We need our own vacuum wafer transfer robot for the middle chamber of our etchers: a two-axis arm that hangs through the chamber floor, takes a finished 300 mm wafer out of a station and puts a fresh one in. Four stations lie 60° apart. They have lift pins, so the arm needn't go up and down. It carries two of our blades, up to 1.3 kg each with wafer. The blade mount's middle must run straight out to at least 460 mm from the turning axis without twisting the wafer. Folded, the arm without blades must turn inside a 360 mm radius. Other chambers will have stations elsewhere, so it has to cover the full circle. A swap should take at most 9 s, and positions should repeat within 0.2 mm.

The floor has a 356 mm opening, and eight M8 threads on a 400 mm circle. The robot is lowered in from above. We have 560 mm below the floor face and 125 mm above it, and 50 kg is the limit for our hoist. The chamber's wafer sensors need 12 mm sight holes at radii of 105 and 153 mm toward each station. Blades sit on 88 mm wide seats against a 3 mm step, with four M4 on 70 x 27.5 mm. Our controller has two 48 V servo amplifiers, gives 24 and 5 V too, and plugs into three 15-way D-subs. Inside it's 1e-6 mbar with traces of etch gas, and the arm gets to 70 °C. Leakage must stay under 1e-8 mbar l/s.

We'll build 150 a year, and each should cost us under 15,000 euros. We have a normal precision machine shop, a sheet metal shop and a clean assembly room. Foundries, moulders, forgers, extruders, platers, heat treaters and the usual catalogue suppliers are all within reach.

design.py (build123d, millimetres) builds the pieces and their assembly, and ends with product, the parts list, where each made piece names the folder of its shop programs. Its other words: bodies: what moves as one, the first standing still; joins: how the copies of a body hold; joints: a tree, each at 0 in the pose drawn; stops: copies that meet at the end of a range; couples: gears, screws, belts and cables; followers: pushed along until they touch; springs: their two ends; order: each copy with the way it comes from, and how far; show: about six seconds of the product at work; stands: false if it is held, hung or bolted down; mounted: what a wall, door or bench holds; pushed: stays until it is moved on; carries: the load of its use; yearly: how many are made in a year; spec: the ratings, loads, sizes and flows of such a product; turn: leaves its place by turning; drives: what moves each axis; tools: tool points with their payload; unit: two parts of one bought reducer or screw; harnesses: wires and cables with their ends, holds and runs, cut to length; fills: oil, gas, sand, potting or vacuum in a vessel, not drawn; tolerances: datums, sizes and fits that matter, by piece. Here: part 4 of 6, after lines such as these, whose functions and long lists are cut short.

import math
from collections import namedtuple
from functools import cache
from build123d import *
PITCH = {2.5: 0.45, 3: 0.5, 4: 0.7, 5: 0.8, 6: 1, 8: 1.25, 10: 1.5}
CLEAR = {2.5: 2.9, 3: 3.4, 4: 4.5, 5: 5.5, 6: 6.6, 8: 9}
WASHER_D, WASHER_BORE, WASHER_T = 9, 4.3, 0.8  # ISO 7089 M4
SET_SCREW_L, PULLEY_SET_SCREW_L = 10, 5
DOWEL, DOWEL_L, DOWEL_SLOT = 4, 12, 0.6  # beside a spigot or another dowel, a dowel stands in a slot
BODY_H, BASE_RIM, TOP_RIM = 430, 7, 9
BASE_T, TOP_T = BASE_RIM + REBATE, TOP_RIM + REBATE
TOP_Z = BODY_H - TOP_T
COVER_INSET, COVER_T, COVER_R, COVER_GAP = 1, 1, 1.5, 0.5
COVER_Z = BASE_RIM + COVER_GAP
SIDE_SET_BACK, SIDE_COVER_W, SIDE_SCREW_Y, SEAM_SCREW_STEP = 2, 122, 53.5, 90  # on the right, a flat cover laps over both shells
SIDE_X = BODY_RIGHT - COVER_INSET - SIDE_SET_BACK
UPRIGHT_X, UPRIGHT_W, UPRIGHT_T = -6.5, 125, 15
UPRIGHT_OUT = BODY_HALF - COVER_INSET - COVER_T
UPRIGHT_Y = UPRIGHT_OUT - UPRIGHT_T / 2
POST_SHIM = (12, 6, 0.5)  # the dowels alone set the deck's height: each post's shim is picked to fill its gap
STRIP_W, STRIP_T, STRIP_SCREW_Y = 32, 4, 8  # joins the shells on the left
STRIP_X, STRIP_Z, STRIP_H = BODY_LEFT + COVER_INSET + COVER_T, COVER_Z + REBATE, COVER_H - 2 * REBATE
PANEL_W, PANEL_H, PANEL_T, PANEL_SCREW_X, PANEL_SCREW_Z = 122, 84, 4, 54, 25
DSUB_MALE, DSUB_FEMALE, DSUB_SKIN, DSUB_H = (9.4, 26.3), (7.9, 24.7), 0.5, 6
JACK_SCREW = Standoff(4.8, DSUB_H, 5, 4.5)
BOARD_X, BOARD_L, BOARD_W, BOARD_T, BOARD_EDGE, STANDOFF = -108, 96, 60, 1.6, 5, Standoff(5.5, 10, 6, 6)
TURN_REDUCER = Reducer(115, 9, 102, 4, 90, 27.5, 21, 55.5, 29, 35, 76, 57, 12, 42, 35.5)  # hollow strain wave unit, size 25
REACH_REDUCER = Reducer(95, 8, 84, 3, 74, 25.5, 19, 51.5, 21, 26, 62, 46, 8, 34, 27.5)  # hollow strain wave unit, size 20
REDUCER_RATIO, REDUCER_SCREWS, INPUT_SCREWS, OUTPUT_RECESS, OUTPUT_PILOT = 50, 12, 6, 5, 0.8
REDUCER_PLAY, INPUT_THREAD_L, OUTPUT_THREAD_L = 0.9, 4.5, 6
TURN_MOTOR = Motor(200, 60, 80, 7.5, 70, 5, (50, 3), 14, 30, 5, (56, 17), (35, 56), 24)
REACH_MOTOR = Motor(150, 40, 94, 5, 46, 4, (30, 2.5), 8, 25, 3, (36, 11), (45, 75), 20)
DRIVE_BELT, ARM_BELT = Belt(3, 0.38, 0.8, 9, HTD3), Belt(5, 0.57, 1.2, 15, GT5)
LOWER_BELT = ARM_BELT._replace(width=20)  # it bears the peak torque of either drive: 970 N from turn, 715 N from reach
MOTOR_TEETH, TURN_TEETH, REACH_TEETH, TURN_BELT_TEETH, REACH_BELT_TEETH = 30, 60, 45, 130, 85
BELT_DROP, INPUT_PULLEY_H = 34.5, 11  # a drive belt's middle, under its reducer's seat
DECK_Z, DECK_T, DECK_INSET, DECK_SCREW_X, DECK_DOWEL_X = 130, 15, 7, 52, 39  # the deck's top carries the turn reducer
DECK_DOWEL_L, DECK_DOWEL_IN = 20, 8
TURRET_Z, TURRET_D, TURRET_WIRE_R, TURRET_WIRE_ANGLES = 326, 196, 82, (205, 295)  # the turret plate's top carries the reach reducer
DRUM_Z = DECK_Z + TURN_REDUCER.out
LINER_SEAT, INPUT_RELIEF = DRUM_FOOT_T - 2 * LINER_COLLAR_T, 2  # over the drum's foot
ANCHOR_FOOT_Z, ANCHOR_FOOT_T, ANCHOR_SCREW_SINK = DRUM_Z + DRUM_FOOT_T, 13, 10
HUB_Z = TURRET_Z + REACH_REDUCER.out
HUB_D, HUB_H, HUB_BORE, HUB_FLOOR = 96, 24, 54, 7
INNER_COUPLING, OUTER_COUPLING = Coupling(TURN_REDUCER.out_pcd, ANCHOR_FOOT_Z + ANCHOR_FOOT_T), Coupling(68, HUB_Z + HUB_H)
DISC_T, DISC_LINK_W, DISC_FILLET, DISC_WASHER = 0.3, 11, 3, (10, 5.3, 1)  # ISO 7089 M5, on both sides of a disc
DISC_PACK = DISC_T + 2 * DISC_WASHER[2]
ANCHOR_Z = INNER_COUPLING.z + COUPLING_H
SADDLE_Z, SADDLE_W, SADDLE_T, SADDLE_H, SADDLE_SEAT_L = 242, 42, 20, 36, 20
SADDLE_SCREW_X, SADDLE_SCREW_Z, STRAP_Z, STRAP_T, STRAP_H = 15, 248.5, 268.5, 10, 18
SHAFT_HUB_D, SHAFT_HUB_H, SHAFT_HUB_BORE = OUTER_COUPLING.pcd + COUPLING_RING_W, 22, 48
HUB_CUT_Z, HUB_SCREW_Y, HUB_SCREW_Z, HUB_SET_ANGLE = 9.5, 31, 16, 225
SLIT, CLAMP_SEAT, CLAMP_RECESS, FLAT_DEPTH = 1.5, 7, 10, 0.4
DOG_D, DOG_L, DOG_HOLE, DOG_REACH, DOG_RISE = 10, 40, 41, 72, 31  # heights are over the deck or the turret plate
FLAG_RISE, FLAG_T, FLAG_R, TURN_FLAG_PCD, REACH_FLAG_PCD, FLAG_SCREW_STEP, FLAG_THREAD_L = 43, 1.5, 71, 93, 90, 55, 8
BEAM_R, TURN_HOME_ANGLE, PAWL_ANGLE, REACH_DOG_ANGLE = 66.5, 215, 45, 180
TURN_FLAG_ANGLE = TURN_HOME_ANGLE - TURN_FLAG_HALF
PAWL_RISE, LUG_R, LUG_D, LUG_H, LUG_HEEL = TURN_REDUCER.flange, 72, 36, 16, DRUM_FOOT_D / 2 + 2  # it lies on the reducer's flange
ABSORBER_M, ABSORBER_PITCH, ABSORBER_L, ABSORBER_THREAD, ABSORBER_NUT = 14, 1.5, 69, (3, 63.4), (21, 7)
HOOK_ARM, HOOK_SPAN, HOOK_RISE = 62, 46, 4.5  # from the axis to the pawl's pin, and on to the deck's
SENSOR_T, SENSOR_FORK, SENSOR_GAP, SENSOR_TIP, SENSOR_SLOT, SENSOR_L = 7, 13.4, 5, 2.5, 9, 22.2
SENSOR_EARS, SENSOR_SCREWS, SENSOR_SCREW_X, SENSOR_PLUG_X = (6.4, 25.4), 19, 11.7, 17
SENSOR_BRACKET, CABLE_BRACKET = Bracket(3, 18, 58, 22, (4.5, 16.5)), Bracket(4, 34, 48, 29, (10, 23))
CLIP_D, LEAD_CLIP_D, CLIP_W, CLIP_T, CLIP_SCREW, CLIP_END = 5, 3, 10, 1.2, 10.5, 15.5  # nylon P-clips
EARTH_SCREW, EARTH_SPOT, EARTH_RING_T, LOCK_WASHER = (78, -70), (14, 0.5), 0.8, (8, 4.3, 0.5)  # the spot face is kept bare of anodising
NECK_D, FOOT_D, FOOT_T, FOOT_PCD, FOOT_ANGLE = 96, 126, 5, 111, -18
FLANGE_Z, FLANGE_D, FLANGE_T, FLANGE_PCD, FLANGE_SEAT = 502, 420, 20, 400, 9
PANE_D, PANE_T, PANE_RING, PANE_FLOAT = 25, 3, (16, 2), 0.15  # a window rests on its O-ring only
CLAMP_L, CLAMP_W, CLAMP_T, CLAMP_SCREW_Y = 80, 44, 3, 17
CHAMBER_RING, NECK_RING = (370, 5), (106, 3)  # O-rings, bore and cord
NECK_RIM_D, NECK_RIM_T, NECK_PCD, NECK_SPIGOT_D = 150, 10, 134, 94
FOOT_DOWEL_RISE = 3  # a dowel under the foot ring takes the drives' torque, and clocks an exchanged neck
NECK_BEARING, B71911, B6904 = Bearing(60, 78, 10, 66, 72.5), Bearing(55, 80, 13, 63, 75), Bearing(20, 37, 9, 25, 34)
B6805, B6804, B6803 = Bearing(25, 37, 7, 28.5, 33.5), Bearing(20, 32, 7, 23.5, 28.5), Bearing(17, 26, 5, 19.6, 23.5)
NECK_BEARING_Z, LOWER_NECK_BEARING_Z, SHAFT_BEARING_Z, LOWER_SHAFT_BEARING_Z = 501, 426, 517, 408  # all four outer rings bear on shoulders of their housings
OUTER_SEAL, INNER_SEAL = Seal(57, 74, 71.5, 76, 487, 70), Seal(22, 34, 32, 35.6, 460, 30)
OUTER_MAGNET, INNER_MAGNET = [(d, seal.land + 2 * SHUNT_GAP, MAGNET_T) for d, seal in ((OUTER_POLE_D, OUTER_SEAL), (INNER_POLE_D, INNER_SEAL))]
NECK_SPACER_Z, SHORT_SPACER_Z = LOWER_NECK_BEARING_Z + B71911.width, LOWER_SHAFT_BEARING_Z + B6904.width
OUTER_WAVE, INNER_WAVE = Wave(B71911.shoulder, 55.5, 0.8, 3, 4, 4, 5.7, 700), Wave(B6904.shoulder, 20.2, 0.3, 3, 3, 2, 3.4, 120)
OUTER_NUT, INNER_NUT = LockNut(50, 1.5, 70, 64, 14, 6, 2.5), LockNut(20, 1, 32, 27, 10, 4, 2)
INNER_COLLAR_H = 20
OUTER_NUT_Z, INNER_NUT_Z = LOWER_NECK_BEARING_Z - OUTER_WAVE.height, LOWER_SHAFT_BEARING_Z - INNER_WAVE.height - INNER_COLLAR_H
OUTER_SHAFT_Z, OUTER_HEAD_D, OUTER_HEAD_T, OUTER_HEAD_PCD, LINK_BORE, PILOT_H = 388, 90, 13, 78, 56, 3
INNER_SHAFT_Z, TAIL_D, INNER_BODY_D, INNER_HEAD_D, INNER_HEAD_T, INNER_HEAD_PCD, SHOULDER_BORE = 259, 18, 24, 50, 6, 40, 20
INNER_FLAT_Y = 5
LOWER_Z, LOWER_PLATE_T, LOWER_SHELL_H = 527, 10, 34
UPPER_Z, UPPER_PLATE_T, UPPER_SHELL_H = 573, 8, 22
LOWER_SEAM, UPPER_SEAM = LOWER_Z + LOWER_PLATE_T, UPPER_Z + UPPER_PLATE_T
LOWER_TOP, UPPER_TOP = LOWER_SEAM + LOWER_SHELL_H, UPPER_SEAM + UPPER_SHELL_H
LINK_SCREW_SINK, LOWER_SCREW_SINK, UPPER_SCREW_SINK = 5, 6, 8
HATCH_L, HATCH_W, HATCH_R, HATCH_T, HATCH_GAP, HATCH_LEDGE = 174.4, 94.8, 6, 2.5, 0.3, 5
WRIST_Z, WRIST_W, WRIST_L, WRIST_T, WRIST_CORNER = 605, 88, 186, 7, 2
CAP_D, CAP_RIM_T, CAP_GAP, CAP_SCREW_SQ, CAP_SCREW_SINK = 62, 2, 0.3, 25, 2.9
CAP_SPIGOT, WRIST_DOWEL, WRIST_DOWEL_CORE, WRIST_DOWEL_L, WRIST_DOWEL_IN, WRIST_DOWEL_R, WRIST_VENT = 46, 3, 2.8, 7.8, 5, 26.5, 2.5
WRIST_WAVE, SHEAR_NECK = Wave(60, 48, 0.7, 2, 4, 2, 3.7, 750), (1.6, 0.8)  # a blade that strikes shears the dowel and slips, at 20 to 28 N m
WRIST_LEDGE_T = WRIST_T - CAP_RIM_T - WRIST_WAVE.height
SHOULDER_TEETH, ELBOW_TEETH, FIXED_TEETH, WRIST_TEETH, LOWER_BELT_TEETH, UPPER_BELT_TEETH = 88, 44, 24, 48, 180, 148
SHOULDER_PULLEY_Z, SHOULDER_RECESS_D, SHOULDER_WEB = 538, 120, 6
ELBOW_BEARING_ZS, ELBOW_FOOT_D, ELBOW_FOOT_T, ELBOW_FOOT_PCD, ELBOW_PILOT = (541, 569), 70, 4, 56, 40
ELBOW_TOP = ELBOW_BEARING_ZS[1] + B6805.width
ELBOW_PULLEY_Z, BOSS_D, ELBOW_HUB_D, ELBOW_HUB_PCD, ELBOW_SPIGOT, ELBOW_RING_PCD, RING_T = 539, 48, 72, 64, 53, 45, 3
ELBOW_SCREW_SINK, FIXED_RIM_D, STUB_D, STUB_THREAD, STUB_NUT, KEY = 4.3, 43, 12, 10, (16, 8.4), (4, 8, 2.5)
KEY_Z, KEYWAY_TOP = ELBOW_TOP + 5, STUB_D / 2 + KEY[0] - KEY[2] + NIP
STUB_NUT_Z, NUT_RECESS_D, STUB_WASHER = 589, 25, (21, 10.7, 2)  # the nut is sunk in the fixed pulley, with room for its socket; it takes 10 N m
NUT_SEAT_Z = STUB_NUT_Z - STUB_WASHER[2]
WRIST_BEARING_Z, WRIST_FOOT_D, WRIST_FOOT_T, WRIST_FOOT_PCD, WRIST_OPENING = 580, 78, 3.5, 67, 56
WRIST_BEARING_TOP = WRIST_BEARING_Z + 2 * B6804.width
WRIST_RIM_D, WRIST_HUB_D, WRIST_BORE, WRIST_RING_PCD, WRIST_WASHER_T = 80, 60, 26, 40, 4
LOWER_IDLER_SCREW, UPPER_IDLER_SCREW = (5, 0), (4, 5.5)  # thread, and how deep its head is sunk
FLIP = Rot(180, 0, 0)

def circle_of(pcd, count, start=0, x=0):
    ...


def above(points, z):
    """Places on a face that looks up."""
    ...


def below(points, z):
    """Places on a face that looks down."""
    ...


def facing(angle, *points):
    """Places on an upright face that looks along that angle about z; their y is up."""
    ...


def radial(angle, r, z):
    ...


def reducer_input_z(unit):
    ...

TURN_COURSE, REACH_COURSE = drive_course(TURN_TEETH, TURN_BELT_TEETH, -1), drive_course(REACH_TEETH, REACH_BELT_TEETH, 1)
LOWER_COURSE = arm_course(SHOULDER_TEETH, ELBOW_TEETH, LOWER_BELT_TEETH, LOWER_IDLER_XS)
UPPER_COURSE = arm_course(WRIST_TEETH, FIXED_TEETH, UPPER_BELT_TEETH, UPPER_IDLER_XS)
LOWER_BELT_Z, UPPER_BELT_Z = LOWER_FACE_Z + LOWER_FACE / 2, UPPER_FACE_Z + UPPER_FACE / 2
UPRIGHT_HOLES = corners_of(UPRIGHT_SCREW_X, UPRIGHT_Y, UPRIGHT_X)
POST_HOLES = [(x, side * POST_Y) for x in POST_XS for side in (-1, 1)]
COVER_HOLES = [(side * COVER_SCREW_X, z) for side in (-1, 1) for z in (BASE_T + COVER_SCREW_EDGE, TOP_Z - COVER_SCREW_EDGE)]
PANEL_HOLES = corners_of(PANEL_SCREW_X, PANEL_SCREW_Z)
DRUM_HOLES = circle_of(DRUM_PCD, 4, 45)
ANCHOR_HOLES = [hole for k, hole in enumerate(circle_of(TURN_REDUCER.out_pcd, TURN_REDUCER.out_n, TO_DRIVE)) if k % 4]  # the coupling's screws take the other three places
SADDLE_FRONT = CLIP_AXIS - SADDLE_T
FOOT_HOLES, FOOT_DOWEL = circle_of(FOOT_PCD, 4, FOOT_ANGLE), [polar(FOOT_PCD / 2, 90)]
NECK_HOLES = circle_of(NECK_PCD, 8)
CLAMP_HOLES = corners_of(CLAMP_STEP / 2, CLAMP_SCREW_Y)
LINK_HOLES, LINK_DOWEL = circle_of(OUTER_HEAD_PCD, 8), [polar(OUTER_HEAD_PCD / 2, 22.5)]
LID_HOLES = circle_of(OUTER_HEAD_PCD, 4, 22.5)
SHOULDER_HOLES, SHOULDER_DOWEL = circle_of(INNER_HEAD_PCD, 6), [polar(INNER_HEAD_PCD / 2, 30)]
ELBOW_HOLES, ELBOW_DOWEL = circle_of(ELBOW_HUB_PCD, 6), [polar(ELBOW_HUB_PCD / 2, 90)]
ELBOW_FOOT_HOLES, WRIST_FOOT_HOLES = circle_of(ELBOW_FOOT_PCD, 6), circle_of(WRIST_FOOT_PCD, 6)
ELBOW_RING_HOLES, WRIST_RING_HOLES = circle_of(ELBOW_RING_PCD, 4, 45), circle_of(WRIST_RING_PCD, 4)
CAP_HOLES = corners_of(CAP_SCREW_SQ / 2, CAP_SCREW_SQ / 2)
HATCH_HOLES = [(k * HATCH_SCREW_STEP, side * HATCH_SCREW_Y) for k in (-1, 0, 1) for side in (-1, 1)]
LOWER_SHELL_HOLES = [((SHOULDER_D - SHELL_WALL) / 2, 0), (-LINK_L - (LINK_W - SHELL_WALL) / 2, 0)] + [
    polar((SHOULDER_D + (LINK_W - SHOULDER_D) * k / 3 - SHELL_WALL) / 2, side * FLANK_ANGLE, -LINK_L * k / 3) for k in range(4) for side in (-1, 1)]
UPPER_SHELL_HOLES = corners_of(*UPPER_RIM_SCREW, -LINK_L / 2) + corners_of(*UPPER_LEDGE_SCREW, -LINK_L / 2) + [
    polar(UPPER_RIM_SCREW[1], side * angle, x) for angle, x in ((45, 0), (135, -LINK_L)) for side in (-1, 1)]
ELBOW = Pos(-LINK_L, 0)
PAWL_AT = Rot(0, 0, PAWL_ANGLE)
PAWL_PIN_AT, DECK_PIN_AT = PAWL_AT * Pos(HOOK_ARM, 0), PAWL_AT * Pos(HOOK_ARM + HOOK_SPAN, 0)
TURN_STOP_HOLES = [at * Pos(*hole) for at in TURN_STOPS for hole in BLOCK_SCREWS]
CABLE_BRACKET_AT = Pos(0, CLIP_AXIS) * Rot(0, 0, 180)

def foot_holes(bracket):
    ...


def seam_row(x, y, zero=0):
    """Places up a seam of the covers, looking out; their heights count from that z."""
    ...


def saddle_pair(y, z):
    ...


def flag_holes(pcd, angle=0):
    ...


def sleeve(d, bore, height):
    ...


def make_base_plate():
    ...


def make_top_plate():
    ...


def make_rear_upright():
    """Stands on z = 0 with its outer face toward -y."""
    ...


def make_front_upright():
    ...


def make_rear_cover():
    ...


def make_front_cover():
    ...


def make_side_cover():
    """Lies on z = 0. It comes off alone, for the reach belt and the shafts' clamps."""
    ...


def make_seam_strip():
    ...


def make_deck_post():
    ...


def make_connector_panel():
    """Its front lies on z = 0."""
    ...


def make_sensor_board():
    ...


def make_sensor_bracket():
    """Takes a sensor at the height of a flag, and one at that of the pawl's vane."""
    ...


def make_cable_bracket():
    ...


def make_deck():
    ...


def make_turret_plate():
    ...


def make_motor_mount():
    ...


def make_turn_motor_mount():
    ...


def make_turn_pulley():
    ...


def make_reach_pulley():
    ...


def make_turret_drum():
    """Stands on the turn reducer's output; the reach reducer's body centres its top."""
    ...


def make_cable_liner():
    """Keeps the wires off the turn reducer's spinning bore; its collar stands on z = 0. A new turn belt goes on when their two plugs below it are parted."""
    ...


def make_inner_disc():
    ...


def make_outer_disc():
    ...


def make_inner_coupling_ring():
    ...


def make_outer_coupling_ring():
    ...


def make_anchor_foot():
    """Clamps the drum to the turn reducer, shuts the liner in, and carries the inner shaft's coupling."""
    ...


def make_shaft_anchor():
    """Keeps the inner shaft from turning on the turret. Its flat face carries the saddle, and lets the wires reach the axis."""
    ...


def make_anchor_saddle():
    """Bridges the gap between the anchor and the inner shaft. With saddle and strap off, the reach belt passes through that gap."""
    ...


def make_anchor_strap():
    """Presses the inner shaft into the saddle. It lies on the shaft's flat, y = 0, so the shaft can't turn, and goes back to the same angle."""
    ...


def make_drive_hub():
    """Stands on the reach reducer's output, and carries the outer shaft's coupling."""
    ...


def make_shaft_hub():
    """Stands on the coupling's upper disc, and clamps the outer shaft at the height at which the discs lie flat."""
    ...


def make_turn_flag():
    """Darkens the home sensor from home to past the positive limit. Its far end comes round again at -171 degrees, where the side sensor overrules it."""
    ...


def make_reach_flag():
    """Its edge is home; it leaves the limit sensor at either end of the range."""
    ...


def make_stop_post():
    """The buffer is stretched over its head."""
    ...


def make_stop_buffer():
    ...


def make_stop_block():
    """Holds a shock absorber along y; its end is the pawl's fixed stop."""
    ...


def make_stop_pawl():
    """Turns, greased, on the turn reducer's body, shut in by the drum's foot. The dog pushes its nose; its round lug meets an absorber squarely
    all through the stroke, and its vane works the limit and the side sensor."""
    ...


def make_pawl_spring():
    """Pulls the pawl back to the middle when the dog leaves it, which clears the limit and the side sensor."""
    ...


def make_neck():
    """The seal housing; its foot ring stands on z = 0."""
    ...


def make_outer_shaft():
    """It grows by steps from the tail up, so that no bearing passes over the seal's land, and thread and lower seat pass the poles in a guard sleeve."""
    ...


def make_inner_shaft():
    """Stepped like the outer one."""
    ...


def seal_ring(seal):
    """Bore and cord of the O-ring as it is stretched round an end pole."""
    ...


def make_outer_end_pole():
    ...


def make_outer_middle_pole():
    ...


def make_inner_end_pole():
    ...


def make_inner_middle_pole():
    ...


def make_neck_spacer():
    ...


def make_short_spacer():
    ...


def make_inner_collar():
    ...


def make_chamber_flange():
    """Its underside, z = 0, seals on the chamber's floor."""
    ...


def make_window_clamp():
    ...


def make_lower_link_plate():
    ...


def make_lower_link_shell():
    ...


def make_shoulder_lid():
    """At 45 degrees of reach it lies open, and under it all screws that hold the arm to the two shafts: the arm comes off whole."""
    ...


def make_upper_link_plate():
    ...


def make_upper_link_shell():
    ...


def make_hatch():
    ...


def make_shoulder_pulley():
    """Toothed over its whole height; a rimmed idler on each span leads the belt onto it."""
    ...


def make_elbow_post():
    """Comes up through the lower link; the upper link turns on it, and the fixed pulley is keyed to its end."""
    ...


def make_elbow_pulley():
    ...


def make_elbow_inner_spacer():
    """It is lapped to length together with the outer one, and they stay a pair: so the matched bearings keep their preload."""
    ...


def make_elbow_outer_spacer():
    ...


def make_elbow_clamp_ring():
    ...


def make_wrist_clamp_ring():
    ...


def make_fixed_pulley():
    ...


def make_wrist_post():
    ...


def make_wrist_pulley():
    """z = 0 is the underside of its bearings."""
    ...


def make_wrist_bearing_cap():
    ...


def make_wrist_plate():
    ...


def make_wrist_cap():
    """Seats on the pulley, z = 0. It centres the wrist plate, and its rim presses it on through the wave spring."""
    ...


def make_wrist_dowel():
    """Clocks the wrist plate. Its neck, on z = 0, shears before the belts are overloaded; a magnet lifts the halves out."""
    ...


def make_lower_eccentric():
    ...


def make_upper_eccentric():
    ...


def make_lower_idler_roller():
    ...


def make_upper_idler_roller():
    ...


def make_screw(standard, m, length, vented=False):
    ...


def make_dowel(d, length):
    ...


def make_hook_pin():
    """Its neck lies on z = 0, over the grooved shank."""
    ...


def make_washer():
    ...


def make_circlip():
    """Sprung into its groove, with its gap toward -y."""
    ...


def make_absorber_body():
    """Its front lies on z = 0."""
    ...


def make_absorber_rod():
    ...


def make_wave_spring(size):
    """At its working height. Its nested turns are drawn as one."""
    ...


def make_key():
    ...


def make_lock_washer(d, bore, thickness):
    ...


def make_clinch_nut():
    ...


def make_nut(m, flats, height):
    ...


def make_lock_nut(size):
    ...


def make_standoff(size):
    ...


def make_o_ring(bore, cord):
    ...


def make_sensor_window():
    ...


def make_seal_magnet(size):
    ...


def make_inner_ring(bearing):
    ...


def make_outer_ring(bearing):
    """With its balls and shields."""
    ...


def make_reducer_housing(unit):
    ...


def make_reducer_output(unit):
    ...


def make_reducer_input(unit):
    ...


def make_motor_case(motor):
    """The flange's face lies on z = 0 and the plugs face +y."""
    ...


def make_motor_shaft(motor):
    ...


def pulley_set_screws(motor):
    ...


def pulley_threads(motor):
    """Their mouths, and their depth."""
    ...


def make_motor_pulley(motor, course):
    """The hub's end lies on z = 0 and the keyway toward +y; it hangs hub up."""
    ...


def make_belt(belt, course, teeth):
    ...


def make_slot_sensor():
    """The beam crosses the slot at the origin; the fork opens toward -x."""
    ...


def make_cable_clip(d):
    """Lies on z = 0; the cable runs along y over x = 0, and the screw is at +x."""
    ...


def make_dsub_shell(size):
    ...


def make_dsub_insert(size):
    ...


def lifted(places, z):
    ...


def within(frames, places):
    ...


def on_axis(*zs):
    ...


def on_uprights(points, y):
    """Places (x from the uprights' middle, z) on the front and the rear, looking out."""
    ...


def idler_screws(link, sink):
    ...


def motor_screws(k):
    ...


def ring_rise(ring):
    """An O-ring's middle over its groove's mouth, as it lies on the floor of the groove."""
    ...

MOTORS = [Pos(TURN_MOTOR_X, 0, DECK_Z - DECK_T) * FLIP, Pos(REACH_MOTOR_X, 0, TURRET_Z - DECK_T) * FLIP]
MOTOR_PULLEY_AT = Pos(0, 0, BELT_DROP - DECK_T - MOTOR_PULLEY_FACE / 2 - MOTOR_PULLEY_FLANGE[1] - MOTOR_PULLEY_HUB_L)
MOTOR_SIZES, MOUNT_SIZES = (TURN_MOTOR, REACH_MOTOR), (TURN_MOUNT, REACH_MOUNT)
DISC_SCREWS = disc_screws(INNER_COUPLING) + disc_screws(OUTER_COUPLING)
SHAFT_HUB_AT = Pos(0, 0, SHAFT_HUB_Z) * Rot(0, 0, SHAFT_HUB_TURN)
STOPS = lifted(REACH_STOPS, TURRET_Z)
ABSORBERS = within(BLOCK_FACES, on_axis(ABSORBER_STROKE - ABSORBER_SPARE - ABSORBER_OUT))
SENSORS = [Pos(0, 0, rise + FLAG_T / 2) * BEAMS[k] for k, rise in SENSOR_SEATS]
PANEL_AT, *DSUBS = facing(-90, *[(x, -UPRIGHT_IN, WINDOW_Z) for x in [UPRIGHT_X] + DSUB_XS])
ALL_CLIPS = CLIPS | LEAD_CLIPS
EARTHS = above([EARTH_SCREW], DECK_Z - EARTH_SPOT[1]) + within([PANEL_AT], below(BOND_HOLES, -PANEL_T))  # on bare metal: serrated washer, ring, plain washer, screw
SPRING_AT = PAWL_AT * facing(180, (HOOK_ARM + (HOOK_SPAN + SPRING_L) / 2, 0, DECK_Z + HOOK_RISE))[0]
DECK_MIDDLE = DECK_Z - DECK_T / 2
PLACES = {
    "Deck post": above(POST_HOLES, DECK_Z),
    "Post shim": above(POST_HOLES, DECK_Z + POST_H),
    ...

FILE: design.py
CAP, LOW_CAP, SUNK, BUTTON, GRUB = "ISO4762", "DIN7984", "ISO10642", "ISO7380", "ISO4026"
Screw = namedtuple("Screw", "standard m length places vented", defaults=[False])  # those in blind holes on the vacuum side are vented
SCREWS = {
    "Base screw": Screw(CAP, 5, 16, below(UPRIGHT_HOLES, CLEAR[5])),
    "Top screw": Screw(CAP, 5, 20, above(UPRIGHT_HOLES + POST_HOLES, BODY_H)),
    "Deck screw": Screw(CAP, 5, 20, on_uprights([(-DECK_SCREW_X, DECK_MIDDLE), (DECK_SCREW_X, DECK_MIDDLE)], UPRIGHT_OUT - CLEAR[5])),
    "Post screw": Screw(CAP, 5, 25, below(POST_HOLES, DECK_Z - DECK_T)),
    "Cover screw": Screw(BUTTON, 4, 8, on_uprights(COVER_HOLES, UPRIGHT_OUT + COVER_T)),
    "Seam screw": Screw(BUTTON, 4, 6, [at for side in (-1, 1) for at in seam_row(STRIP_X - COVER_T, side * STRIP_SCREW_Y)]),
    "Side screw": Screw(BUTTON, 4, 6, [at for side in (-1, 1) for at in seam_row(SIDE_X + COVER_T, side * SIDE_SCREW_Y)]),
    "Panel screw": Screw(CAP, 4, 10, within([PANEL_AT], below(PANEL_HOLES, -PANEL_T))),
    "Board screw": Screw(CAP, 3, 6, lifted(PLACES["Board standoff"], STANDOFF.height + BOARD_T)),
    "Cable bracket screw": Screw(CAP, 3, 8, within([CABLE_BRACKET_AT], above(foot_holes(CABLE_BRACKET), BASE_T + CABLE_BRACKET.t))),
    "Clip screw": Screw(CAP, 4, 10, within(PLACES["Clip washer"], on_axis(WASHER_T))),
    "Earth screw": Screw(CAP, 4, 10, within(PLACES["Earth washer"][:1], on_axis(WASHER_T))),
    "Bond screw": Screw(CAP, 4, 6, within(PLACES["Earth washer"][1:], on_axis(WASHER_T))),
    "Turn motor screw": Screw(CAP, TURN_MOTOR.m, 16, motor_screws(0)),
    "Motor screw": Screw(CAP, REACH_MOTOR.m, 10, motor_screws(1)),
    "Mount screw": Screw(CAP, 4, 20, within(PLACES["Mount washer"], on_axis(WASHER_T))),
    "Pulley set screw": Screw(GRUB, 4, PULLEY_SET_SCREW_L, [at * MOTOR_PULLEY_AT * screw for at, motor in zip(MOTORS, MOTOR_SIZES) for screw in pulley_set_screws(motor)]),
    "Turn reducer screw": Screw(CAP, 4, 20, above(circle_of(TURN_REDUCER.pcd, REDUCER_SCREWS), DECK_Z + TURN_REDUCER.flange)),
    "Reach reducer screw": Screw(CAP, 3, 20, above(circle_of(REACH_REDUCER.pcd, REDUCER_SCREWS), TURRET_Z + REACH_REDUCER.flange)),
    "Turn pulley screw": Screw(CAP, 3, 10, below(circle_of(TURN_REDUCER.in_pcd, INPUT_SCREWS), DECK_Z - BELT_DROP - INPUT_PULLEY_H / 2)),
    "Reach pulley screw": Screw(CAP, 3, 12, below(circle_of(REACH_REDUCER.in_pcd, INPUT_SCREWS), TURRET_Z - BELT_DROP - INPUT_PULLEY_H / 2)),
    "Anchor screw": Screw(CAP, 4, 30, above(ANCHOR_HOLES, INNER_COUPLING.z - ANCHOR_SCREW_SINK)),
    "Disc screw": Screw(CAP, 5, 10, DISC_SCREWS),
    "Anchor clamp screw": Screw(CAP, 6, 30, saddle_pair(SADDLE_FRONT, STRAP_Z) + saddle_pair(SADDLE_FRONT, SADDLE_SCREW_Z)),
    "Drum screw": Screw(CAP, 6, 16, above(DRUM_HOLES, TURRET_Z - CLEAR[6])),
    "Hub screw": Screw(CAP, 4, 12, above(circle_of(REACH_REDUCER.out_pcd, REACH_REDUCER.out_n), HUB_Z + HUB_FLOOR)),
    "Hub clamp screw": Screw(CAP, 5, 20, within([SHAFT_HUB_AT], facing(180, (-CLAMP_SEAT, HUB_SCREW_Y, HUB_SCREW_Z)))),
    "Hub set screw": Screw(GRUB, 5, SET_SCREW_L, [SHAFT_HUB_AT * radial(HUB_SET_ANGLE, SHAFT_HUB_BORE / 2 - FLAT_DEPTH + SET_SCREW_L, HUB_SCREW_Z)]),
    "Turn flag screw": Screw(CAP, 3, 8, above(flag_holes(TURN_FLAG_PCD, TURN_FLAG_ANGLE), DECK_Z + FLAG_RISE + FLAG_T)),
    "Reach flag screw": Screw(CAP, 3, 8, above(flag_holes(REACH_FLAG_PCD, REACH_DOG_ANGLE)[::2], TURRET_Z + FLAG_RISE + FLAG_T)),
    "Stop screw": Screw(CAP, 8, 20, within(lifted(lifted(TURN_STOP_HOLES, DECK_Z) + STOPS, CLEAR[8] - DECK_T), [FLIP])),
    "Bracket screw": Screw(CAP, 3, 8, within(PLACES["Sensor bracket"], above(foot_holes(SENSOR_BRACKET), SENSOR_BRACKET.t))),
    "Sensor screw": Screw(CAP, 3, 10, within(SENSORS, facing(90, *[(SENSOR_SCREW_X, SENSOR_T / 2, side * SENSOR_SCREWS / 2) for side in (-1, 1)]))),
    "Foot screw": Screw(CAP, 4, 12, above(FOOT_HOLES, BODY_H + FOOT_T)),
    "Neck screw": Screw(CAP, 6, 20, below(NECK_HOLES, FLANGE_Z - NECK_RIM_T)),
    "Window screw": Screw(CAP, 3, 8, within(PLACES["Window clamp"], below(CLAMP_HOLES, -CLAMP_T))),
    "Link screw": Screw(CAP, 5, 16, above(LINK_HOLES, LOWER_SEAM - LINK_SCREW_SINK)),
    "Shoulder pulley screw": Screw(CAP, 4, 12, above(SHOULDER_HOLES, SHOULDER_PULLEY_Z + SHOULDER_WEB)),
    "Elbow post screw": Screw(SUNK, 4, 10, within([ELBOW], below(ELBOW_FOOT_HOLES, LOWER_Z))),

    "Elbow ring screw": Screw(SUNK, 3, 8, within([ELBOW], above(ELBOW_RING_HOLES, ELBOW_TOP + RING_T)), True),
    "Elbow screw": Screw(CAP, 4, 12, within([ELBOW], above(ELBOW_HOLES, UPPER_SEAM - ELBOW_SCREW_SINK)), True),
    "Lower idler screw": Screw(CAP, LOWER_IDLER_SCREW[0], 30, idler_screws("Lower", LOWER_IDLER_SCREW[1])),
    "Upper idler screw": Screw(CAP, UPPER_IDLER_SCREW[0], 20, idler_screws("Upper", UPPER_IDLER_SCREW[1])),
    "Lower shell screw": Screw(CAP, 3, 35, above(LOWER_SHELL_HOLES, LOWER_TOP - LOWER_SCREW_SINK)),
    "Upper shell screw": Screw(CAP, 3, 20, above(UPPER_SHELL_HOLES, UPPER_TOP - UPPER_SCREW_SINK)),
    "Hatch screw": Screw(SUNK, 2.5, 8, within(PLACES["Hatch"], above(HATCH_HOLES, HATCH_T)), True),
    "Lid screw": Screw(SUNK, 2.5, 8, above(LID_HOLES, LOWER_TOP)),
    "Wrist post screw": Screw(SUNK, 3, 8, below(WRIST_FOOT_HOLES, UPPER_Z)),
    "Wrist ring screw": Screw(SUNK, 3, 8, below(WRIST_RING_HOLES, WRIST_BEARING_Z - RING_T), True),
    "Wrist bearing screw": Screw(SUNK, 5, 12, on_axis(WRIST_BEARING_TOP + WRIST_WASHER_T), True),
    "Wrist cap screw": Screw(LOW_CAP, 4, 12, above(CAP_HOLES, WRIST_Z + WRIST_T - CAP_SCREW_SINK), True),
}
PLACES.update({name: screw.places for name, screw in SCREWS.items()})


def copies(name, piece):
    return [at * piece for at in PLACES[name]]


def screws(name):
    screw = SCREWS[name]
    return copies(name, make_screw(screw.standard, screw.m, screw.length, screw.vented))


if __name__ == "__main__":
    assembly = Compound(children=[
        Pos(0, 0, 0) * make_base_plate(),  # Base plate-1
        Pos(UPRIGHT_X, -UPRIGHT_Y, BASE_T) * make_front_upright(),  # Front upright-1
        Pos(UPRIGHT_X, UPRIGHT_Y, BASE_T) * Rot(0, 0, 180) * make_rear_upright(),  # Rear upright-1
        Pos(0, 0, TOP_Z) * make_top_plate(),  # Top plate-1
        Pos(0, 0, DECK_Z) * make_deck(),  # Deck-1
        *copies("Deck post", make_deck_post()),  # Deck post
        *copies("Post shim", sleeve(*POST_SHIM)),  # Post shim
        *copies("Deck dowel", make_dowel(DOWEL, DECK_DOWEL_L)),  # Deck dowel
        Pos(0, 0, COVER_Z) * make_front_cover(),  # Front cover-1
        Pos(0, 0, COVER_Z) * make_rear_cover(),  # Rear cover-1
        radial(0, SIDE_X, COVER_Z) * make_side_cover(),  # Side cover-1
        *copies("Clinch nut", make_clinch_nut()),  # Clinch nut
        radial(180, -STRIP_X, STRIP_Z) * make_seam_strip(),  # Seam strip-1
        PANEL_AT * make_connector_panel(),  # Connector panel-1
        *copies("Pin connector shell", make_dsub_shell(DSUB_MALE)),  # Pin connector shell
        *copies("Pin connector insert", make_dsub_insert(DSUB_MALE)),  # Pin connector insert
        DSUBS[2] * make_dsub_shell(DSUB_FEMALE),  # Socket connector shell-1
        DSUBS[2] * make_dsub_insert(DSUB_FEMALE),  # Socket connector insert-1
        *copies("Jack screw", make_standoff(JACK_SCREW)),  # Jack screw
        Pos(BOARD_X, 0, BASE_T + STANDOFF.height) * make_sensor_board(),  # Sensor board-1
        *copies("Board standoff", make_standoff(STANDOFF)),  # Board standoff
        Pos(0, 0, BASE_T) * CABLE_BRACKET_AT * make_cable_bracket(),  # Cable bracket-1
        *copies("Cable clip", make_cable_clip(CLIP_D)),  # Cable clip
        *copies("Lead clip", make_cable_clip(LEAD_CLIP_D)),  # Lead clip
        *copies("Clip washer", make_washer()),  # Clip washer
        *copies("Earth lock washer", make_lock_washer(*LOCK_WASHER)),  # Earth lock washer
        *copies("Earth washer", make_washer()),  # Earth washer

        MOTORS[0] * make_motor_case(TURN_MOTOR),  # Turn motor case-1
        MOTORS[0] * make_motor_shaft(TURN_MOTOR),  # Turn motor shaft-1
        MOTORS[0] * FLIP * make_turn_motor_mount(),  # Turn motor mount-1
        MOTORS[1] * make_motor_case(REACH_MOTOR),  # Servo motor case-1
        MOTORS[1] * make_motor_shaft(REACH_MOTOR),  # Servo motor shaft-1
        MOTORS[1] * FLIP * make_motor_mount(),  # Motor mount-1
        *copies("Mount washer", make_washer()),  # Mount washer
        MOTORS[0] * MOTOR_PULLEY_AT * make_motor_pulley(TURN_MOTOR, TURN_COURSE),  # Turn motor pulley-1
        Pos(0, 0, DECK_Z - BELT_DROP - DRIVE_BELT.width / 2) * make_belt(DRIVE_BELT, TURN_COURSE, TURN_BELT_TEETH),  # Turn belt-1
        Pos(0, 0, DECK_Z - BELT_DROP) * make_turn_pulley(),  # Turn pulley-1
        Pos(0, 0, DECK_Z) * make_reducer_housing(TURN_REDUCER),  # Turn reducer housing-1
        Pos(0, 0, DECK_Z) * make_reducer_input(TURN_REDUCER),  # Turn reducer input-1
        Pos(0, 0, DECK_Z) * make_reducer_output(TURN_REDUCER),  # Turn reducer output-1
        Pos(0, 0, DRUM_Z) * make_turret_drum(),  # Turret drum-1
        Pos(0, 0, DRUM_Z + LINER_SEAT) * make_cable_liner(),  # Cable liner-1
        Pos(0, 0, ANCHOR_FOOT_Z) * make_anchor_foot(),  # Anchor foot-1
        *copies("Inner disc", make_inner_disc()),  # Inner disc
        Pos(0, 0, INNER_COUPLING.z + DISC_PACK) * make_inner_coupling_ring(),  # Inner coupling ring-1
        Pos(0, 0, ANCHOR_Z) * make_shaft_anchor(),  # Shaft anchor-1
        Pos(0, 0, SADDLE_Z) * make_anchor_saddle(),  # Anchor saddle-1
        Pos(0, INNER_FLAT_Y, STRAP_Z) * make_anchor_strap(),  # Anchor strap-1
        Pos(0, 0, DECK_Z + FLAG_RISE) * Rot(0, 0, TURN_FLAG_ANGLE) * make_turn_flag(),  # Turn flag-1
        radial(PAWL_ANGLE + 180, DOG_REACH - DOG_L, DECK_Z + DOG_RISE) * make_dowel(DOG_D, DOG_L),  # Turn dog-1
        Pos(0, 0, DECK_Z + PAWL_RISE) * PAWL_AT * make_stop_pawl(),  # Stop pawl-1
        Pos(0, 0, DECK_Z + HOOK_RISE) * DECK_PIN_AT * make_hook_pin(),  # Deck pin-1
        Pos(0, 0, DECK_Z + HOOK_RISE) * PAWL_PIN_AT * FLIP * make_hook_pin(),  # Pawl pin-1
        SPRING_AT * make_pawl_spring(),  # Pawl spring-1
        *copies("Stop block", make_stop_block()),  # Stop block
        *copies("Absorber body", make_absorber_body()),  # Absorber body
        *copies("Absorber rod", make_absorber_rod()),  # Absorber rod
        *copies("Absorber nut", make_nut(ABSORBER_M, *ABSORBER_NUT)),  # Absorber nut
        Pos(0, 0, TURRET_Z) * make_turret_plate(),  # Turret plate-1
        MOTORS[1] * MOTOR_PULLEY_AT * make_motor_pulley(REACH_MOTOR, REACH_COURSE),  # Reach motor pulley-1
        Pos(0, 0, TURRET_Z - BELT_DROP - DRIVE_BELT.width / 2) * make_belt(DRIVE_BELT, REACH_COURSE, REACH_BELT_TEETH),  # Reach belt-1
        Pos(0, 0, TURRET_Z - BELT_DROP) * make_reach_pulley(),  # Reach pulley-1
        Pos(0, 0, TURRET_Z) * make_reducer_housing(REACH_REDUCER),  # Reach reducer housing-1
        Pos(0, 0, TURRET_Z) * make_reducer_input(REACH_REDUCER),  # Reach reducer input-1
        Pos(0, 0, TURRET_Z) * make_reducer_output(REACH_REDUCER),  # Reach reducer output-1
        Pos(0, 0, HUB_Z) * make_drive_hub(),  # Drive hub-1
        *copies("Outer disc", make_outer_disc()),  # Outer disc
        Pos(0, 0, OUTER_COUPLING.z + DISC_PACK) * make_outer_coupling_ring(),  # Outer coupling ring-1
        *copies("Disc washer", sleeve(*DISC_WASHER)),  # Disc washer
        SHAFT_HUB_AT * make_shaft_hub(),  # Shaft hub-1
        Pos(0, 0, TURRET_Z + FLAG_RISE) * Rot(0, 0, REACH_DOG_ANGLE) * make_reach_flag(),  # Reach flag-1
        radial(REACH_DOG_ANGLE, DOG_REACH - DOG_L, TURRET_Z + DOG_RISE) * make_dowel(DOG_D, DOG_L),  # Reach dog-1
        *copies("Stop post", make_stop_post()),  # Stop post
        *copies("Stop buffer", make_stop_buffer()),  # Stop buffer
        *copies("Sensor bracket", make_sensor_bracket()),  # Sensor bracket
        *copies("Slot sensor", make_slot_sensor()),  # Slot sensor

        Pos(0, 0, BODY_H) * make_neck(),  # Neck-1
        Pos(*FOOT_DOWEL[0], BODY_H + FOOT_DOWEL_RISE - DOWEL_L) * make_dowel(DOWEL, DOWEL_L),  # Foot dowel-1
        Pos(0, 0, OUTER_SHAFT_Z) * make_outer_shaft(),  # Outer shaft-1
        Pos(0, 0, INNER_SHAFT_Z) * make_inner_shaft(),  # Inner shaft-1
        Pos(0, 0, NECK_BEARING_Z) * make_inner_ring(NECK_BEARING),  # Neck bearing inner ring-1
        Pos(0, 0, NECK_BEARING_Z) * make_outer_ring(NECK_BEARING),  # Neck bearing outer ring-1
        Pos(0, 0, LOWER_NECK_BEARING_Z) * make_inner_ring(B71911),  # Lower neck bearing inner ring-1
        Pos(0, 0, LOWER_NECK_BEARING_Z) * make_outer_ring(B71911),  # Lower neck bearing outer ring-1
        Pos(0, 0, NECK_SPACER_Z) * make_neck_spacer(),  # Neck spacer-1
        *copies("Outer end pole", make_outer_end_pole()),  # Outer end pole
        *copies("Outer middle pole", make_outer_middle_pole()),  # Outer middle pole
        *copies("Outer seal magnet", make_seal_magnet(OUTER_MAGNET)),  # Outer seal magnet
        *copies("Outer seal O-ring", make_o_ring(*seal_ring(OUTER_SEAL))),  # Outer seal O-ring
        Pos(0, 0, OUTER_NUT_Z) * make_wave_spring(OUTER_WAVE),  # Outer wave spring-1
        Pos(0, 0, OUTER_NUT_Z) * FLIP * make_lock_nut(OUTER_NUT),  # Outer lock nut-1
        Pos(0, 0, SHAFT_BEARING_Z) * make_inner_ring(B6805),  # Shaft bearing inner ring-1
        Pos(0, 0, SHAFT_BEARING_Z) * make_outer_ring(B6805),  # Shaft bearing outer ring-1
        Pos(0, 0, LOWER_SHAFT_BEARING_Z) * make_inner_ring(B6904),  # Lower shaft bearing inner ring-1
        Pos(0, 0, LOWER_SHAFT_BEARING_Z) * make_outer_ring(B6904),  # Lower shaft bearing outer ring-1
        Pos(0, 0, SHORT_SPACER_Z) * make_short_spacer(),  # Short spacer-1
        *copies("Inner end pole", make_inner_end_pole()),  # Inner end pole
        *copies("Inner middle pole", make_inner_middle_pole()),  # Inner middle pole
        *copies("Inner seal magnet", make_seal_magnet(INNER_MAGNET)),  # Inner seal magnet
        *copies("Inner seal O-ring", make_o_ring(*seal_ring(INNER_SEAL))),  # Inner seal O-ring
        Pos(0, 0, INNER_NUT_Z + INNER_COLLAR_H) * make_wave_spring(INNER_WAVE),  # Inner wave spring-1
        Pos(0, 0, INNER_NUT_Z) * make_inner_collar(),  # Inner collar-1
        Pos(0, 0, INNER_NUT_Z) * FLIP * make_lock_nut(INNER_NUT),  # Inner lock nut-1
        Pos(0, 0, FLANGE_Z) * make_chamber_flange(),  # Chamber flange-1
        Pos(0, 0, FLANGE_Z + ring_rise(CHAMBER_RING)) * make_o_ring(*CHAMBER_RING),  # Chamber O-ring-1
        Pos(0, 0, FLANGE_Z - ring_rise(NECK_RING)) * make_o_ring(*NECK_RING),  # Neck O-ring-1
        *copies("Sensor window", make_sensor_window()),  # Sensor window
        *copies("Window O-ring", make_o_ring(*PANE_RING)),  # Window O-ring
        *copies("Window clamp", make_window_clamp()),  # Window clamp

        Pos(0, 0, LOWER_Z) * make_lower_link_plate(),  # Lower link plate-1
        Pos(0, 0, LOWER_SEAM) * make_lower_link_shell(),  # Lower link shell-1
        Pos(0, 0, LOWER_TOP - HATCH_T) * make_shoulder_lid(),  # Shoulder lid-1
        Pos(*LINK_DOWEL[0], LOWER_Z - DOWEL_L / 2) * make_dowel(DOWEL, DOWEL_L),  # Link dowel-1
        Pos(0, 0, SHOULDER_PULLEY_Z) * make_shoulder_pulley(),  # Shoulder pulley-1
        Pos(*SHOULDER_DOWEL[0], SHOULDER_PULLEY_Z - DOWEL_L / 2) * make_dowel(DOWEL, DOWEL_L),  # Shoulder dowel-1
        Pos(0, 0, LOWER_BELT_Z - LOWER_BELT.width / 2) * make_belt(LOWER_BELT, LOWER_COURSE, LOWER_BELT_TEETH),  # Lower belt-1
        *copies("Lower eccentric", make_lower_eccentric()),  # Lower eccentric
        *copies("Upper eccentric", make_upper_eccentric()),  # Upper eccentric
        *copies("Lower idler roller", make_lower_idler_roller()),  # Lower idler roller
        *copies("Upper idler roller", make_upper_idler_roller()),  # Upper idler roller
        *copies("Idler circlip", make_circlip()),  # Idler circlip
        *copies("Idler bearing inner ring", make_inner_ring(B6803)),  # Idler bearing inner ring
        *copies("Idler bearing outer ring", make_outer_ring(B6803)),  # Idler bearing outer ring
        ELBOW * Pos(0, 0, LOWER_Z) * make_elbow_post(),  # Elbow post-1
        ELBOW * Pos(0, 0, ELBOW_PULLEY_Z) * make_elbow_pulley(),  # Elbow pulley-1
        *copies("Elbow bearing inner ring", make_inner_ring(B6805)),  # Elbow bearing inner ring
        *copies("Elbow bearing outer ring", make_outer_ring(B6805)),  # Elbow bearing outer ring
        ELBOW * Pos(0, 0, ELBOW_BEARING_ZS[0] + B6805.width) * make_elbow_inner_spacer(),  # Elbow inner spacer-1
        ELBOW * Pos(0, 0, ELBOW_BEARING_ZS[0] + B6805.width) * make_elbow_outer_spacer(),  # Elbow outer spacer-1
        ELBOW * Pos(0, 0, ELBOW_TOP) * make_elbow_clamp_ring(),  # Elbow clamp ring-1
        ELBOW * Pos(*ELBOW_DOWEL[0], UPPER_Z - DOWEL_L / 2) * make_dowel(DOWEL, DOWEL_L),  # Elbow dowel-1
        ELBOW * Pos(0, 0, ELBOW_TOP) * make_fixed_pulley(),  # Fixed pulley-1
        ELBOW * radial(0, STUB_D / 2 - KEY[2], KEY_Z) * make_key(),  # Pulley key-1
        ELBOW * Pos(0, 0, NUT_SEAT_Z) * sleeve(*STUB_WASHER),  # Elbow washer-1
        ELBOW * Pos(0, 0, STUB_NUT_Z) * make_nut(STUB_THREAD, *STUB_NUT),  # Elbow nut-1
        Pos(0, 0, UPPER_Z) * make_upper_link_plate(),  # Upper link plate-1
        Pos(0, 0, UPPER_SEAM) * make_upper_link_shell(),  # Upper link shell-1
        *copies("Hatch", make_hatch()),  # Hatch
        Pos(0, 0, UPPER_BELT_Z - ARM_BELT.width / 2) * make_belt(ARM_BELT, UPPER_COURSE, UPPER_BELT_TEETH),  # Upper belt-1
        Pos(0, 0, UPPER_Z) * make_wrist_post(),  # Wrist post-1
        Pos(0, 0, WRIST_BEARING_Z) * make_wrist_pulley(),  # Wrist pulley-1
        *copies("Wrist bearing inner ring", make_inner_ring(B6804)),  # Wrist bearing inner ring
        *copies("Wrist bearing outer ring", make_outer_ring(B6804)),  # Wrist bearing outer ring
        Pos(0, 0, WRIST_BEARING_Z) * FLIP * make_wrist_clamp_ring(),  # Wrist clamp ring-1
        Pos(0, 0, WRIST_BEARING_TOP) * make_wrist_bearing_cap(),  # Wrist bearing cap-1
        Pos(0, WRIST_DOWEL_R, WRIST_Z) * make_wrist_dowel(),  # Wrist dowel-1
        Pos(0, 0, WRIST_Z) * make_wrist_plate(),  # Wrist plate-1
        Pos(0, 0, WRIST_Z + WRIST_LEDGE_T) * make_wave_spring(WRIST_WAVE),  # Wrist wave spring-1
        Pos(0, 0, WRIST_Z) * make_wrist_cap(),  # Wrist cap-1

        *screws("Base screw"),  # Base screw
        *screws("Top screw"),  # Top screw
        *screws("Deck screw"),  # Deck screw
        *screws("Post screw"),  # Post screw
        *screws("Cover screw"),  # Cover screw
        *screws("Seam screw"),  # Seam screw
        *screws("Side screw"),  # Side screw
        *screws("Panel screw"),  # Panel screw
        *screws("Board screw"),  # Board screw
        *screws("Cable bracket screw"),  # Cable bracket screw
        *screws("Clip screw"),  # Clip screw
        *screws("Earth screw"),  # Earth screw
        *screws("Bond screw"),  # Bond screw
        *screws("Turn motor screw"),  # Turn motor screw
        *screws("Motor screw"),  # Motor screw
        *screws("Mount screw"),  # Mount screw
        *screws("Pulley set screw"),  # Pulley set screw
        *screws("Turn reducer screw"),  # Turn reducer screw
        *screws("Reach reducer screw"),  # Reach reducer screw
        *screws("Turn pulley screw"),  # Turn pulley screw
        *screws("Reach pulley screw"),  # Reach pulley screw
        *screws("Anchor screw"),  # Anchor screw
        *screws("Disc screw"),  # Disc screw
        *screws("Anchor clamp screw"),  # Anchor clamp screw
        *screws("Drum screw"),  # Drum screw
        *screws("Hub screw"),  # Hub screw
        *screws("Hub clamp screw"),  # Hub clamp screw
        *screws("Hub set screw"),  # Hub set screw
        *screws("Turn flag screw"),  # Turn flag screw
        *screws("Reach flag screw"),  # Reach flag screw
        *screws("Stop screw"),  # Stop screw
        *screws("Bracket screw"),  # Bracket screw
        *screws("Sensor screw"),  # Sensor screw
        *screws("Foot screw"),  # Foot screw
        *screws("Neck screw"),  # Neck screw
        *screws("Window screw"),  # Window screw
        *screws("Link screw"),  # Link screw
        *screws("Shoulder pulley screw"),  # Shoulder pulley screw
        *screws("Elbow post screw"),  # Elbow post screw
        *screws("Elbow ring screw"),  # Elbow ring screw
        *screws("Elbow screw"),  # Elbow screw
        *screws("Lower idler screw"),  # Lower idler screw
        *screws("Upper idler screw"),  # Upper idler screw
        *screws("Lower shell screw"),  # Lower shell screw
        *screws("Upper shell screw"),  # Upper shell screw
        *screws("Hatch screw"),  # Hatch screw
        *screws("Lid screw"),  # Lid screw
        *screws("Wrist post screw"),  # Wrist post screw
        *screws("Wrist ring screw"),  # Wrist ring screw
        *screws("Wrist bearing screw"),  # Wrist bearing screw
        *screws("Wrist cap screw"),  # Wrist cap screw
    ])


# ---------------------------------------------------------------- product

def every(*names):
    """The copies of these pieces; a name with a number, or a group's, stands for itself."""
    return [copy for name in names for copy in ([name] if name[-1].isdigit() or name[0] == "@" else [f"{name}-{k + 1}" for k in range(len(PLACES.get(name, [0])))])]


def share(k, parts, *names):
    """Of each piece's copies, the k-th of so many equal shares."""
    return [copy for name in names for n, copy in enumerate(every(name)) if n * parts // len(every(name)) == k]


def rings(name, k=1):
    return f"{name} bearing inner ring-{k}", f"{name} bearing outer ring-{k}"


def clip(name):
    k = list(ALL_CLIPS).index(name)
    return every("Cable clip", "Lead clip")[k], f"Clip washer-{k + 1}", f"Clip screw-{k + 1}"


def made(material, finish, *names, **more):
    return {name: {"folder": name.lower().replace(" ", "_"), "material": material, "finish": finish, **more} for name in names}


def bought(what, material, finish, grams=None, **more):
    return {"bought": what, "material": material, "finish": finish, **({"grams": grams} if grams else {}), **more}


def threads(m, places, depth, male=False, pitch=None):
    return [{"male": male, "d": m, "pitch": pitch or PITCH[m], "from": list(at.position), "to": list((at * Pos(0, 0, -depth)).position)} for at in places]


def nut_thread(nut, start, end):
    return threads(nut.d, on_axis(end), end - start, male=True, pitch=nut.pitch)


def bearing_pieces(name, what, grams=(None, None)):
    return {f"{name} bearing {ring} ring": bought(what, "stainless steel 440C", "ground steel", mass) for ring, mass in zip(("inner", "outer"), grams)}


def reducer_pieces(axis, unit, what, grams):
    return {
        f"{axis} reducer housing": bought(what, "alloy steel", "grey steel", grams[0]),
        f"{axis} reducer output": bought(what, "bearing steel", "bright steel", grams[1], threads=threads(4, above(circle_of(unit.out_pcd, unit.out_n), unit.out), OUTPUT_THREAD_L)),
        f"{axis} reducer input": bought(what, "alloy steel", "bright steel", grams[2], threads=threads(3, below(circle_of(unit.in_pcd, INPUT_SCREWS), reducer_input_z(unit)), INPUT_THREAD_L)),
    }


def motor_pieces(k, grams):
    motor, (case, shaft, *_) = MOTOR_SIZES[k], MOTOR_PIECES[k]
    what = f"AC servo motor {motor.square} flange, {motor.watts / 1000:g} kW, 3000 rpm, {MOTOR_VOLTS} V, with encoder"
    return {case: bought(what, "aluminium and steel", "black paint", grams[0]), shaft: bought(what, "steel C45", "steel", grams[1])}


def motor_pulley_piece(motor):
    return bought(f"timing pulley HTD 3M, 30 teeth, 9 mm belt, bore {motor.shaft}, keyway", "aluminium 6061", "aluminium", 24, threads=threads(4, *pulley_threads(motor)))


def belt_piece(belt, teeth, material, grams):
    return bought(f"timing belt {belt.tooth.name}, {belt.width} wide, endless, {teeth * belt.pitch} long, {teeth} teeth", material, "black rubber", grams, flexible=True)


def lock_nut_piece(nut, grams):
    return bought(f"precision lock nut M{nut.d} x {nut.pitch}, {nut.od} x {nut.width}, radial screws", "alloy steel 42CrMo4", "blackened steel", grams,
                  threads=threads(nut.d, [FLIP], nut.width, pitch=nut.pitch))


def wave_spring_piece(size, grams):
    return bought(f"nested wave spring {size.od} x {size.bore}, free {size.free}, {size.newtons} N at {size.height}", "stainless spring steel 17-7PH", "stainless steel", grams)


def o_ring_piece(ring):
    return bought(f"ORING {ring[0]:g}x{ring[1]:g}", "rubber FKM", "black rubber")


def hardware(what, **more):
    return bought(what, "stainless steel 304", "stainless steel", **more)


def screw_piece(screw, locked):
    thread = {"threads": threads(screw.m, on_axis(0), screw.length, male=True)} if screw.standard == LOW_CAP else {}
    return hardware(f"{screw.standard} M{screw.m}x{screw.length}" + " low head cap screw" * bool(thread) + ", vented" * screw.vented + ", thread lock" * locked, **thread)


TOP, BOTTOM, FRONT, REAR, LEFT, RIGHT = [0, 0, 1], [0, 0, -1], [0, -1, 0], [0, 1, 0], [-1, 0, 0], [1, 0, 0]


def way_of(at, x=0, y=0, z=1):
    return [round(v, 6) for v in (at * Pos(x, y, z)).position - at.position]


def start(*names):
    return {"put": every(*names)}


def put(way, travel, *names):
    return {"put": every(*names), "from": way, "travel": travel}


def wound(*names):
    return {"put": every(*names), "in_place": "wound"}  # the belts are endless, and are slipped over their pulleys while slack


def fasten(*names):
    """The steps that drive these screws, one for each way that they come from."""
    ways = {}
    for copy in every(*names):
        name, _, k = copy.rpartition("-")
        ways.setdefault((name, *way_of(PLACES[name][int(k) - 1])), []).append(copy)
    return [put(way, SCREWS[name].length + 10, *batch) for (name, *way), batch in ways.items()]


def led(copy, *path):
    return {"put": every(copy), "path": [list(move) for move in path]}


def fasten_sideways(name, side=None):
    """The steps for screws under an overhang: each is brought in from that side, or else toward the axis."""
    outward = lambda at: Vector(side or (at.position.X, at.position.Y)).normalized()
    return [led(copy, Vector(way_of(at)) * (SCREWS[name].length + 5), outward(at) * FLANGE_D / 2) for copy, at in zip(every(name), PLACES[name])]


def aside(name, *steps):
    return {"group": name, "steps": list(steps)}


def group(name, way, travel, *steps):
    """Builds a sub-assembly aside, and puts it in."""
    return aside(name, *steps), put(way, travel, "@" + name)

def reducer_steps(axis):
    return [put(TOP, 60, f"{axis} reducer housing", f"{axis} reducer input", f"{axis} reducer output"), *fasten(f"{axis} reducer screw"),
            put(BOTTOM, 20, f"{axis} pulley"), *fasten(f"{axis} pulley screw")]


def motor_steps(axis, k):
    own, (case, shaft, mount, screw) = lambda name: share(k, 2, name), MOTOR_PIECES[k]
    return [
        *group(f"{axis.lower()} motor", [2 * k - 1, 0, 0], 80,
               start(case, shaft), put(BOTTOM, 40, mount), *fasten(screw),
               put(BOTTOM, 30, f"{axis} motor pulley"), *fasten(*own("Pulley set screw"))),
        put(BOTTOM, 30, *own("Mount washer")), *fasten(*own("Mount screw")),
    ]


def absorber_steps(k):
    """The absorber is locked where its button stands 1 short of its stroke out of the block."""
    own, behind = lambda name: share(k, 2, name), way_of(ABSORBERS[k], z=-1)
    return [*group(f"turn stop {k + 1}", TOP, 40, start(*own("Stop block")), put(behind, ABSORBER_L, *own("Absorber body"), *own("Absorber rod")), put(behind, ABSORBER_L, *own("Absorber nut"))),
            *fasten(*share(k, 3, "Stop screw"))]


def coupling_steps(side, k, hub):
    """The lower disc is screwed under the ring aside, and then to the drive; the upper one under the hub aside, and then to the ring."""
    def screwed(n, way, *placing):
        washers = [share(4 * k + n + layer, 16, "Disc washer") for layer in (8, 0)]
        return [put(way, 30, *washers[0]), *placing, put(way, 30, *washers[1]), *fasten(*share(4 * k + n, 8, "Disc screw"))]

    steps = []
    for n, carrier in enumerate((f"{side} coupling ring", hub)):
        with_disc = group(carrier.lower(), TOP, 140, start(carrier), *screwed(2 * n, BOTTOM, put(BOTTOM, 30, f"{side} disc-{n + 1}")))
        steps += screwed(2 * n + 1, TOP, *with_disc)
    return steps


def clip_steps(*names):
    return [put(way_of(ALL_CLIPS[name]), 40, copy) for name in names for copy in clip(name)]


def earth_steps(k):
    way = way_of(EARTHS[k])
    return [put(way, 20, f"Earth lock washer-{k + 1}"), put(way, 20, f"Earth washer-{k + 1}"), *fasten(every("Earth screw", "Bond screw")[k])]
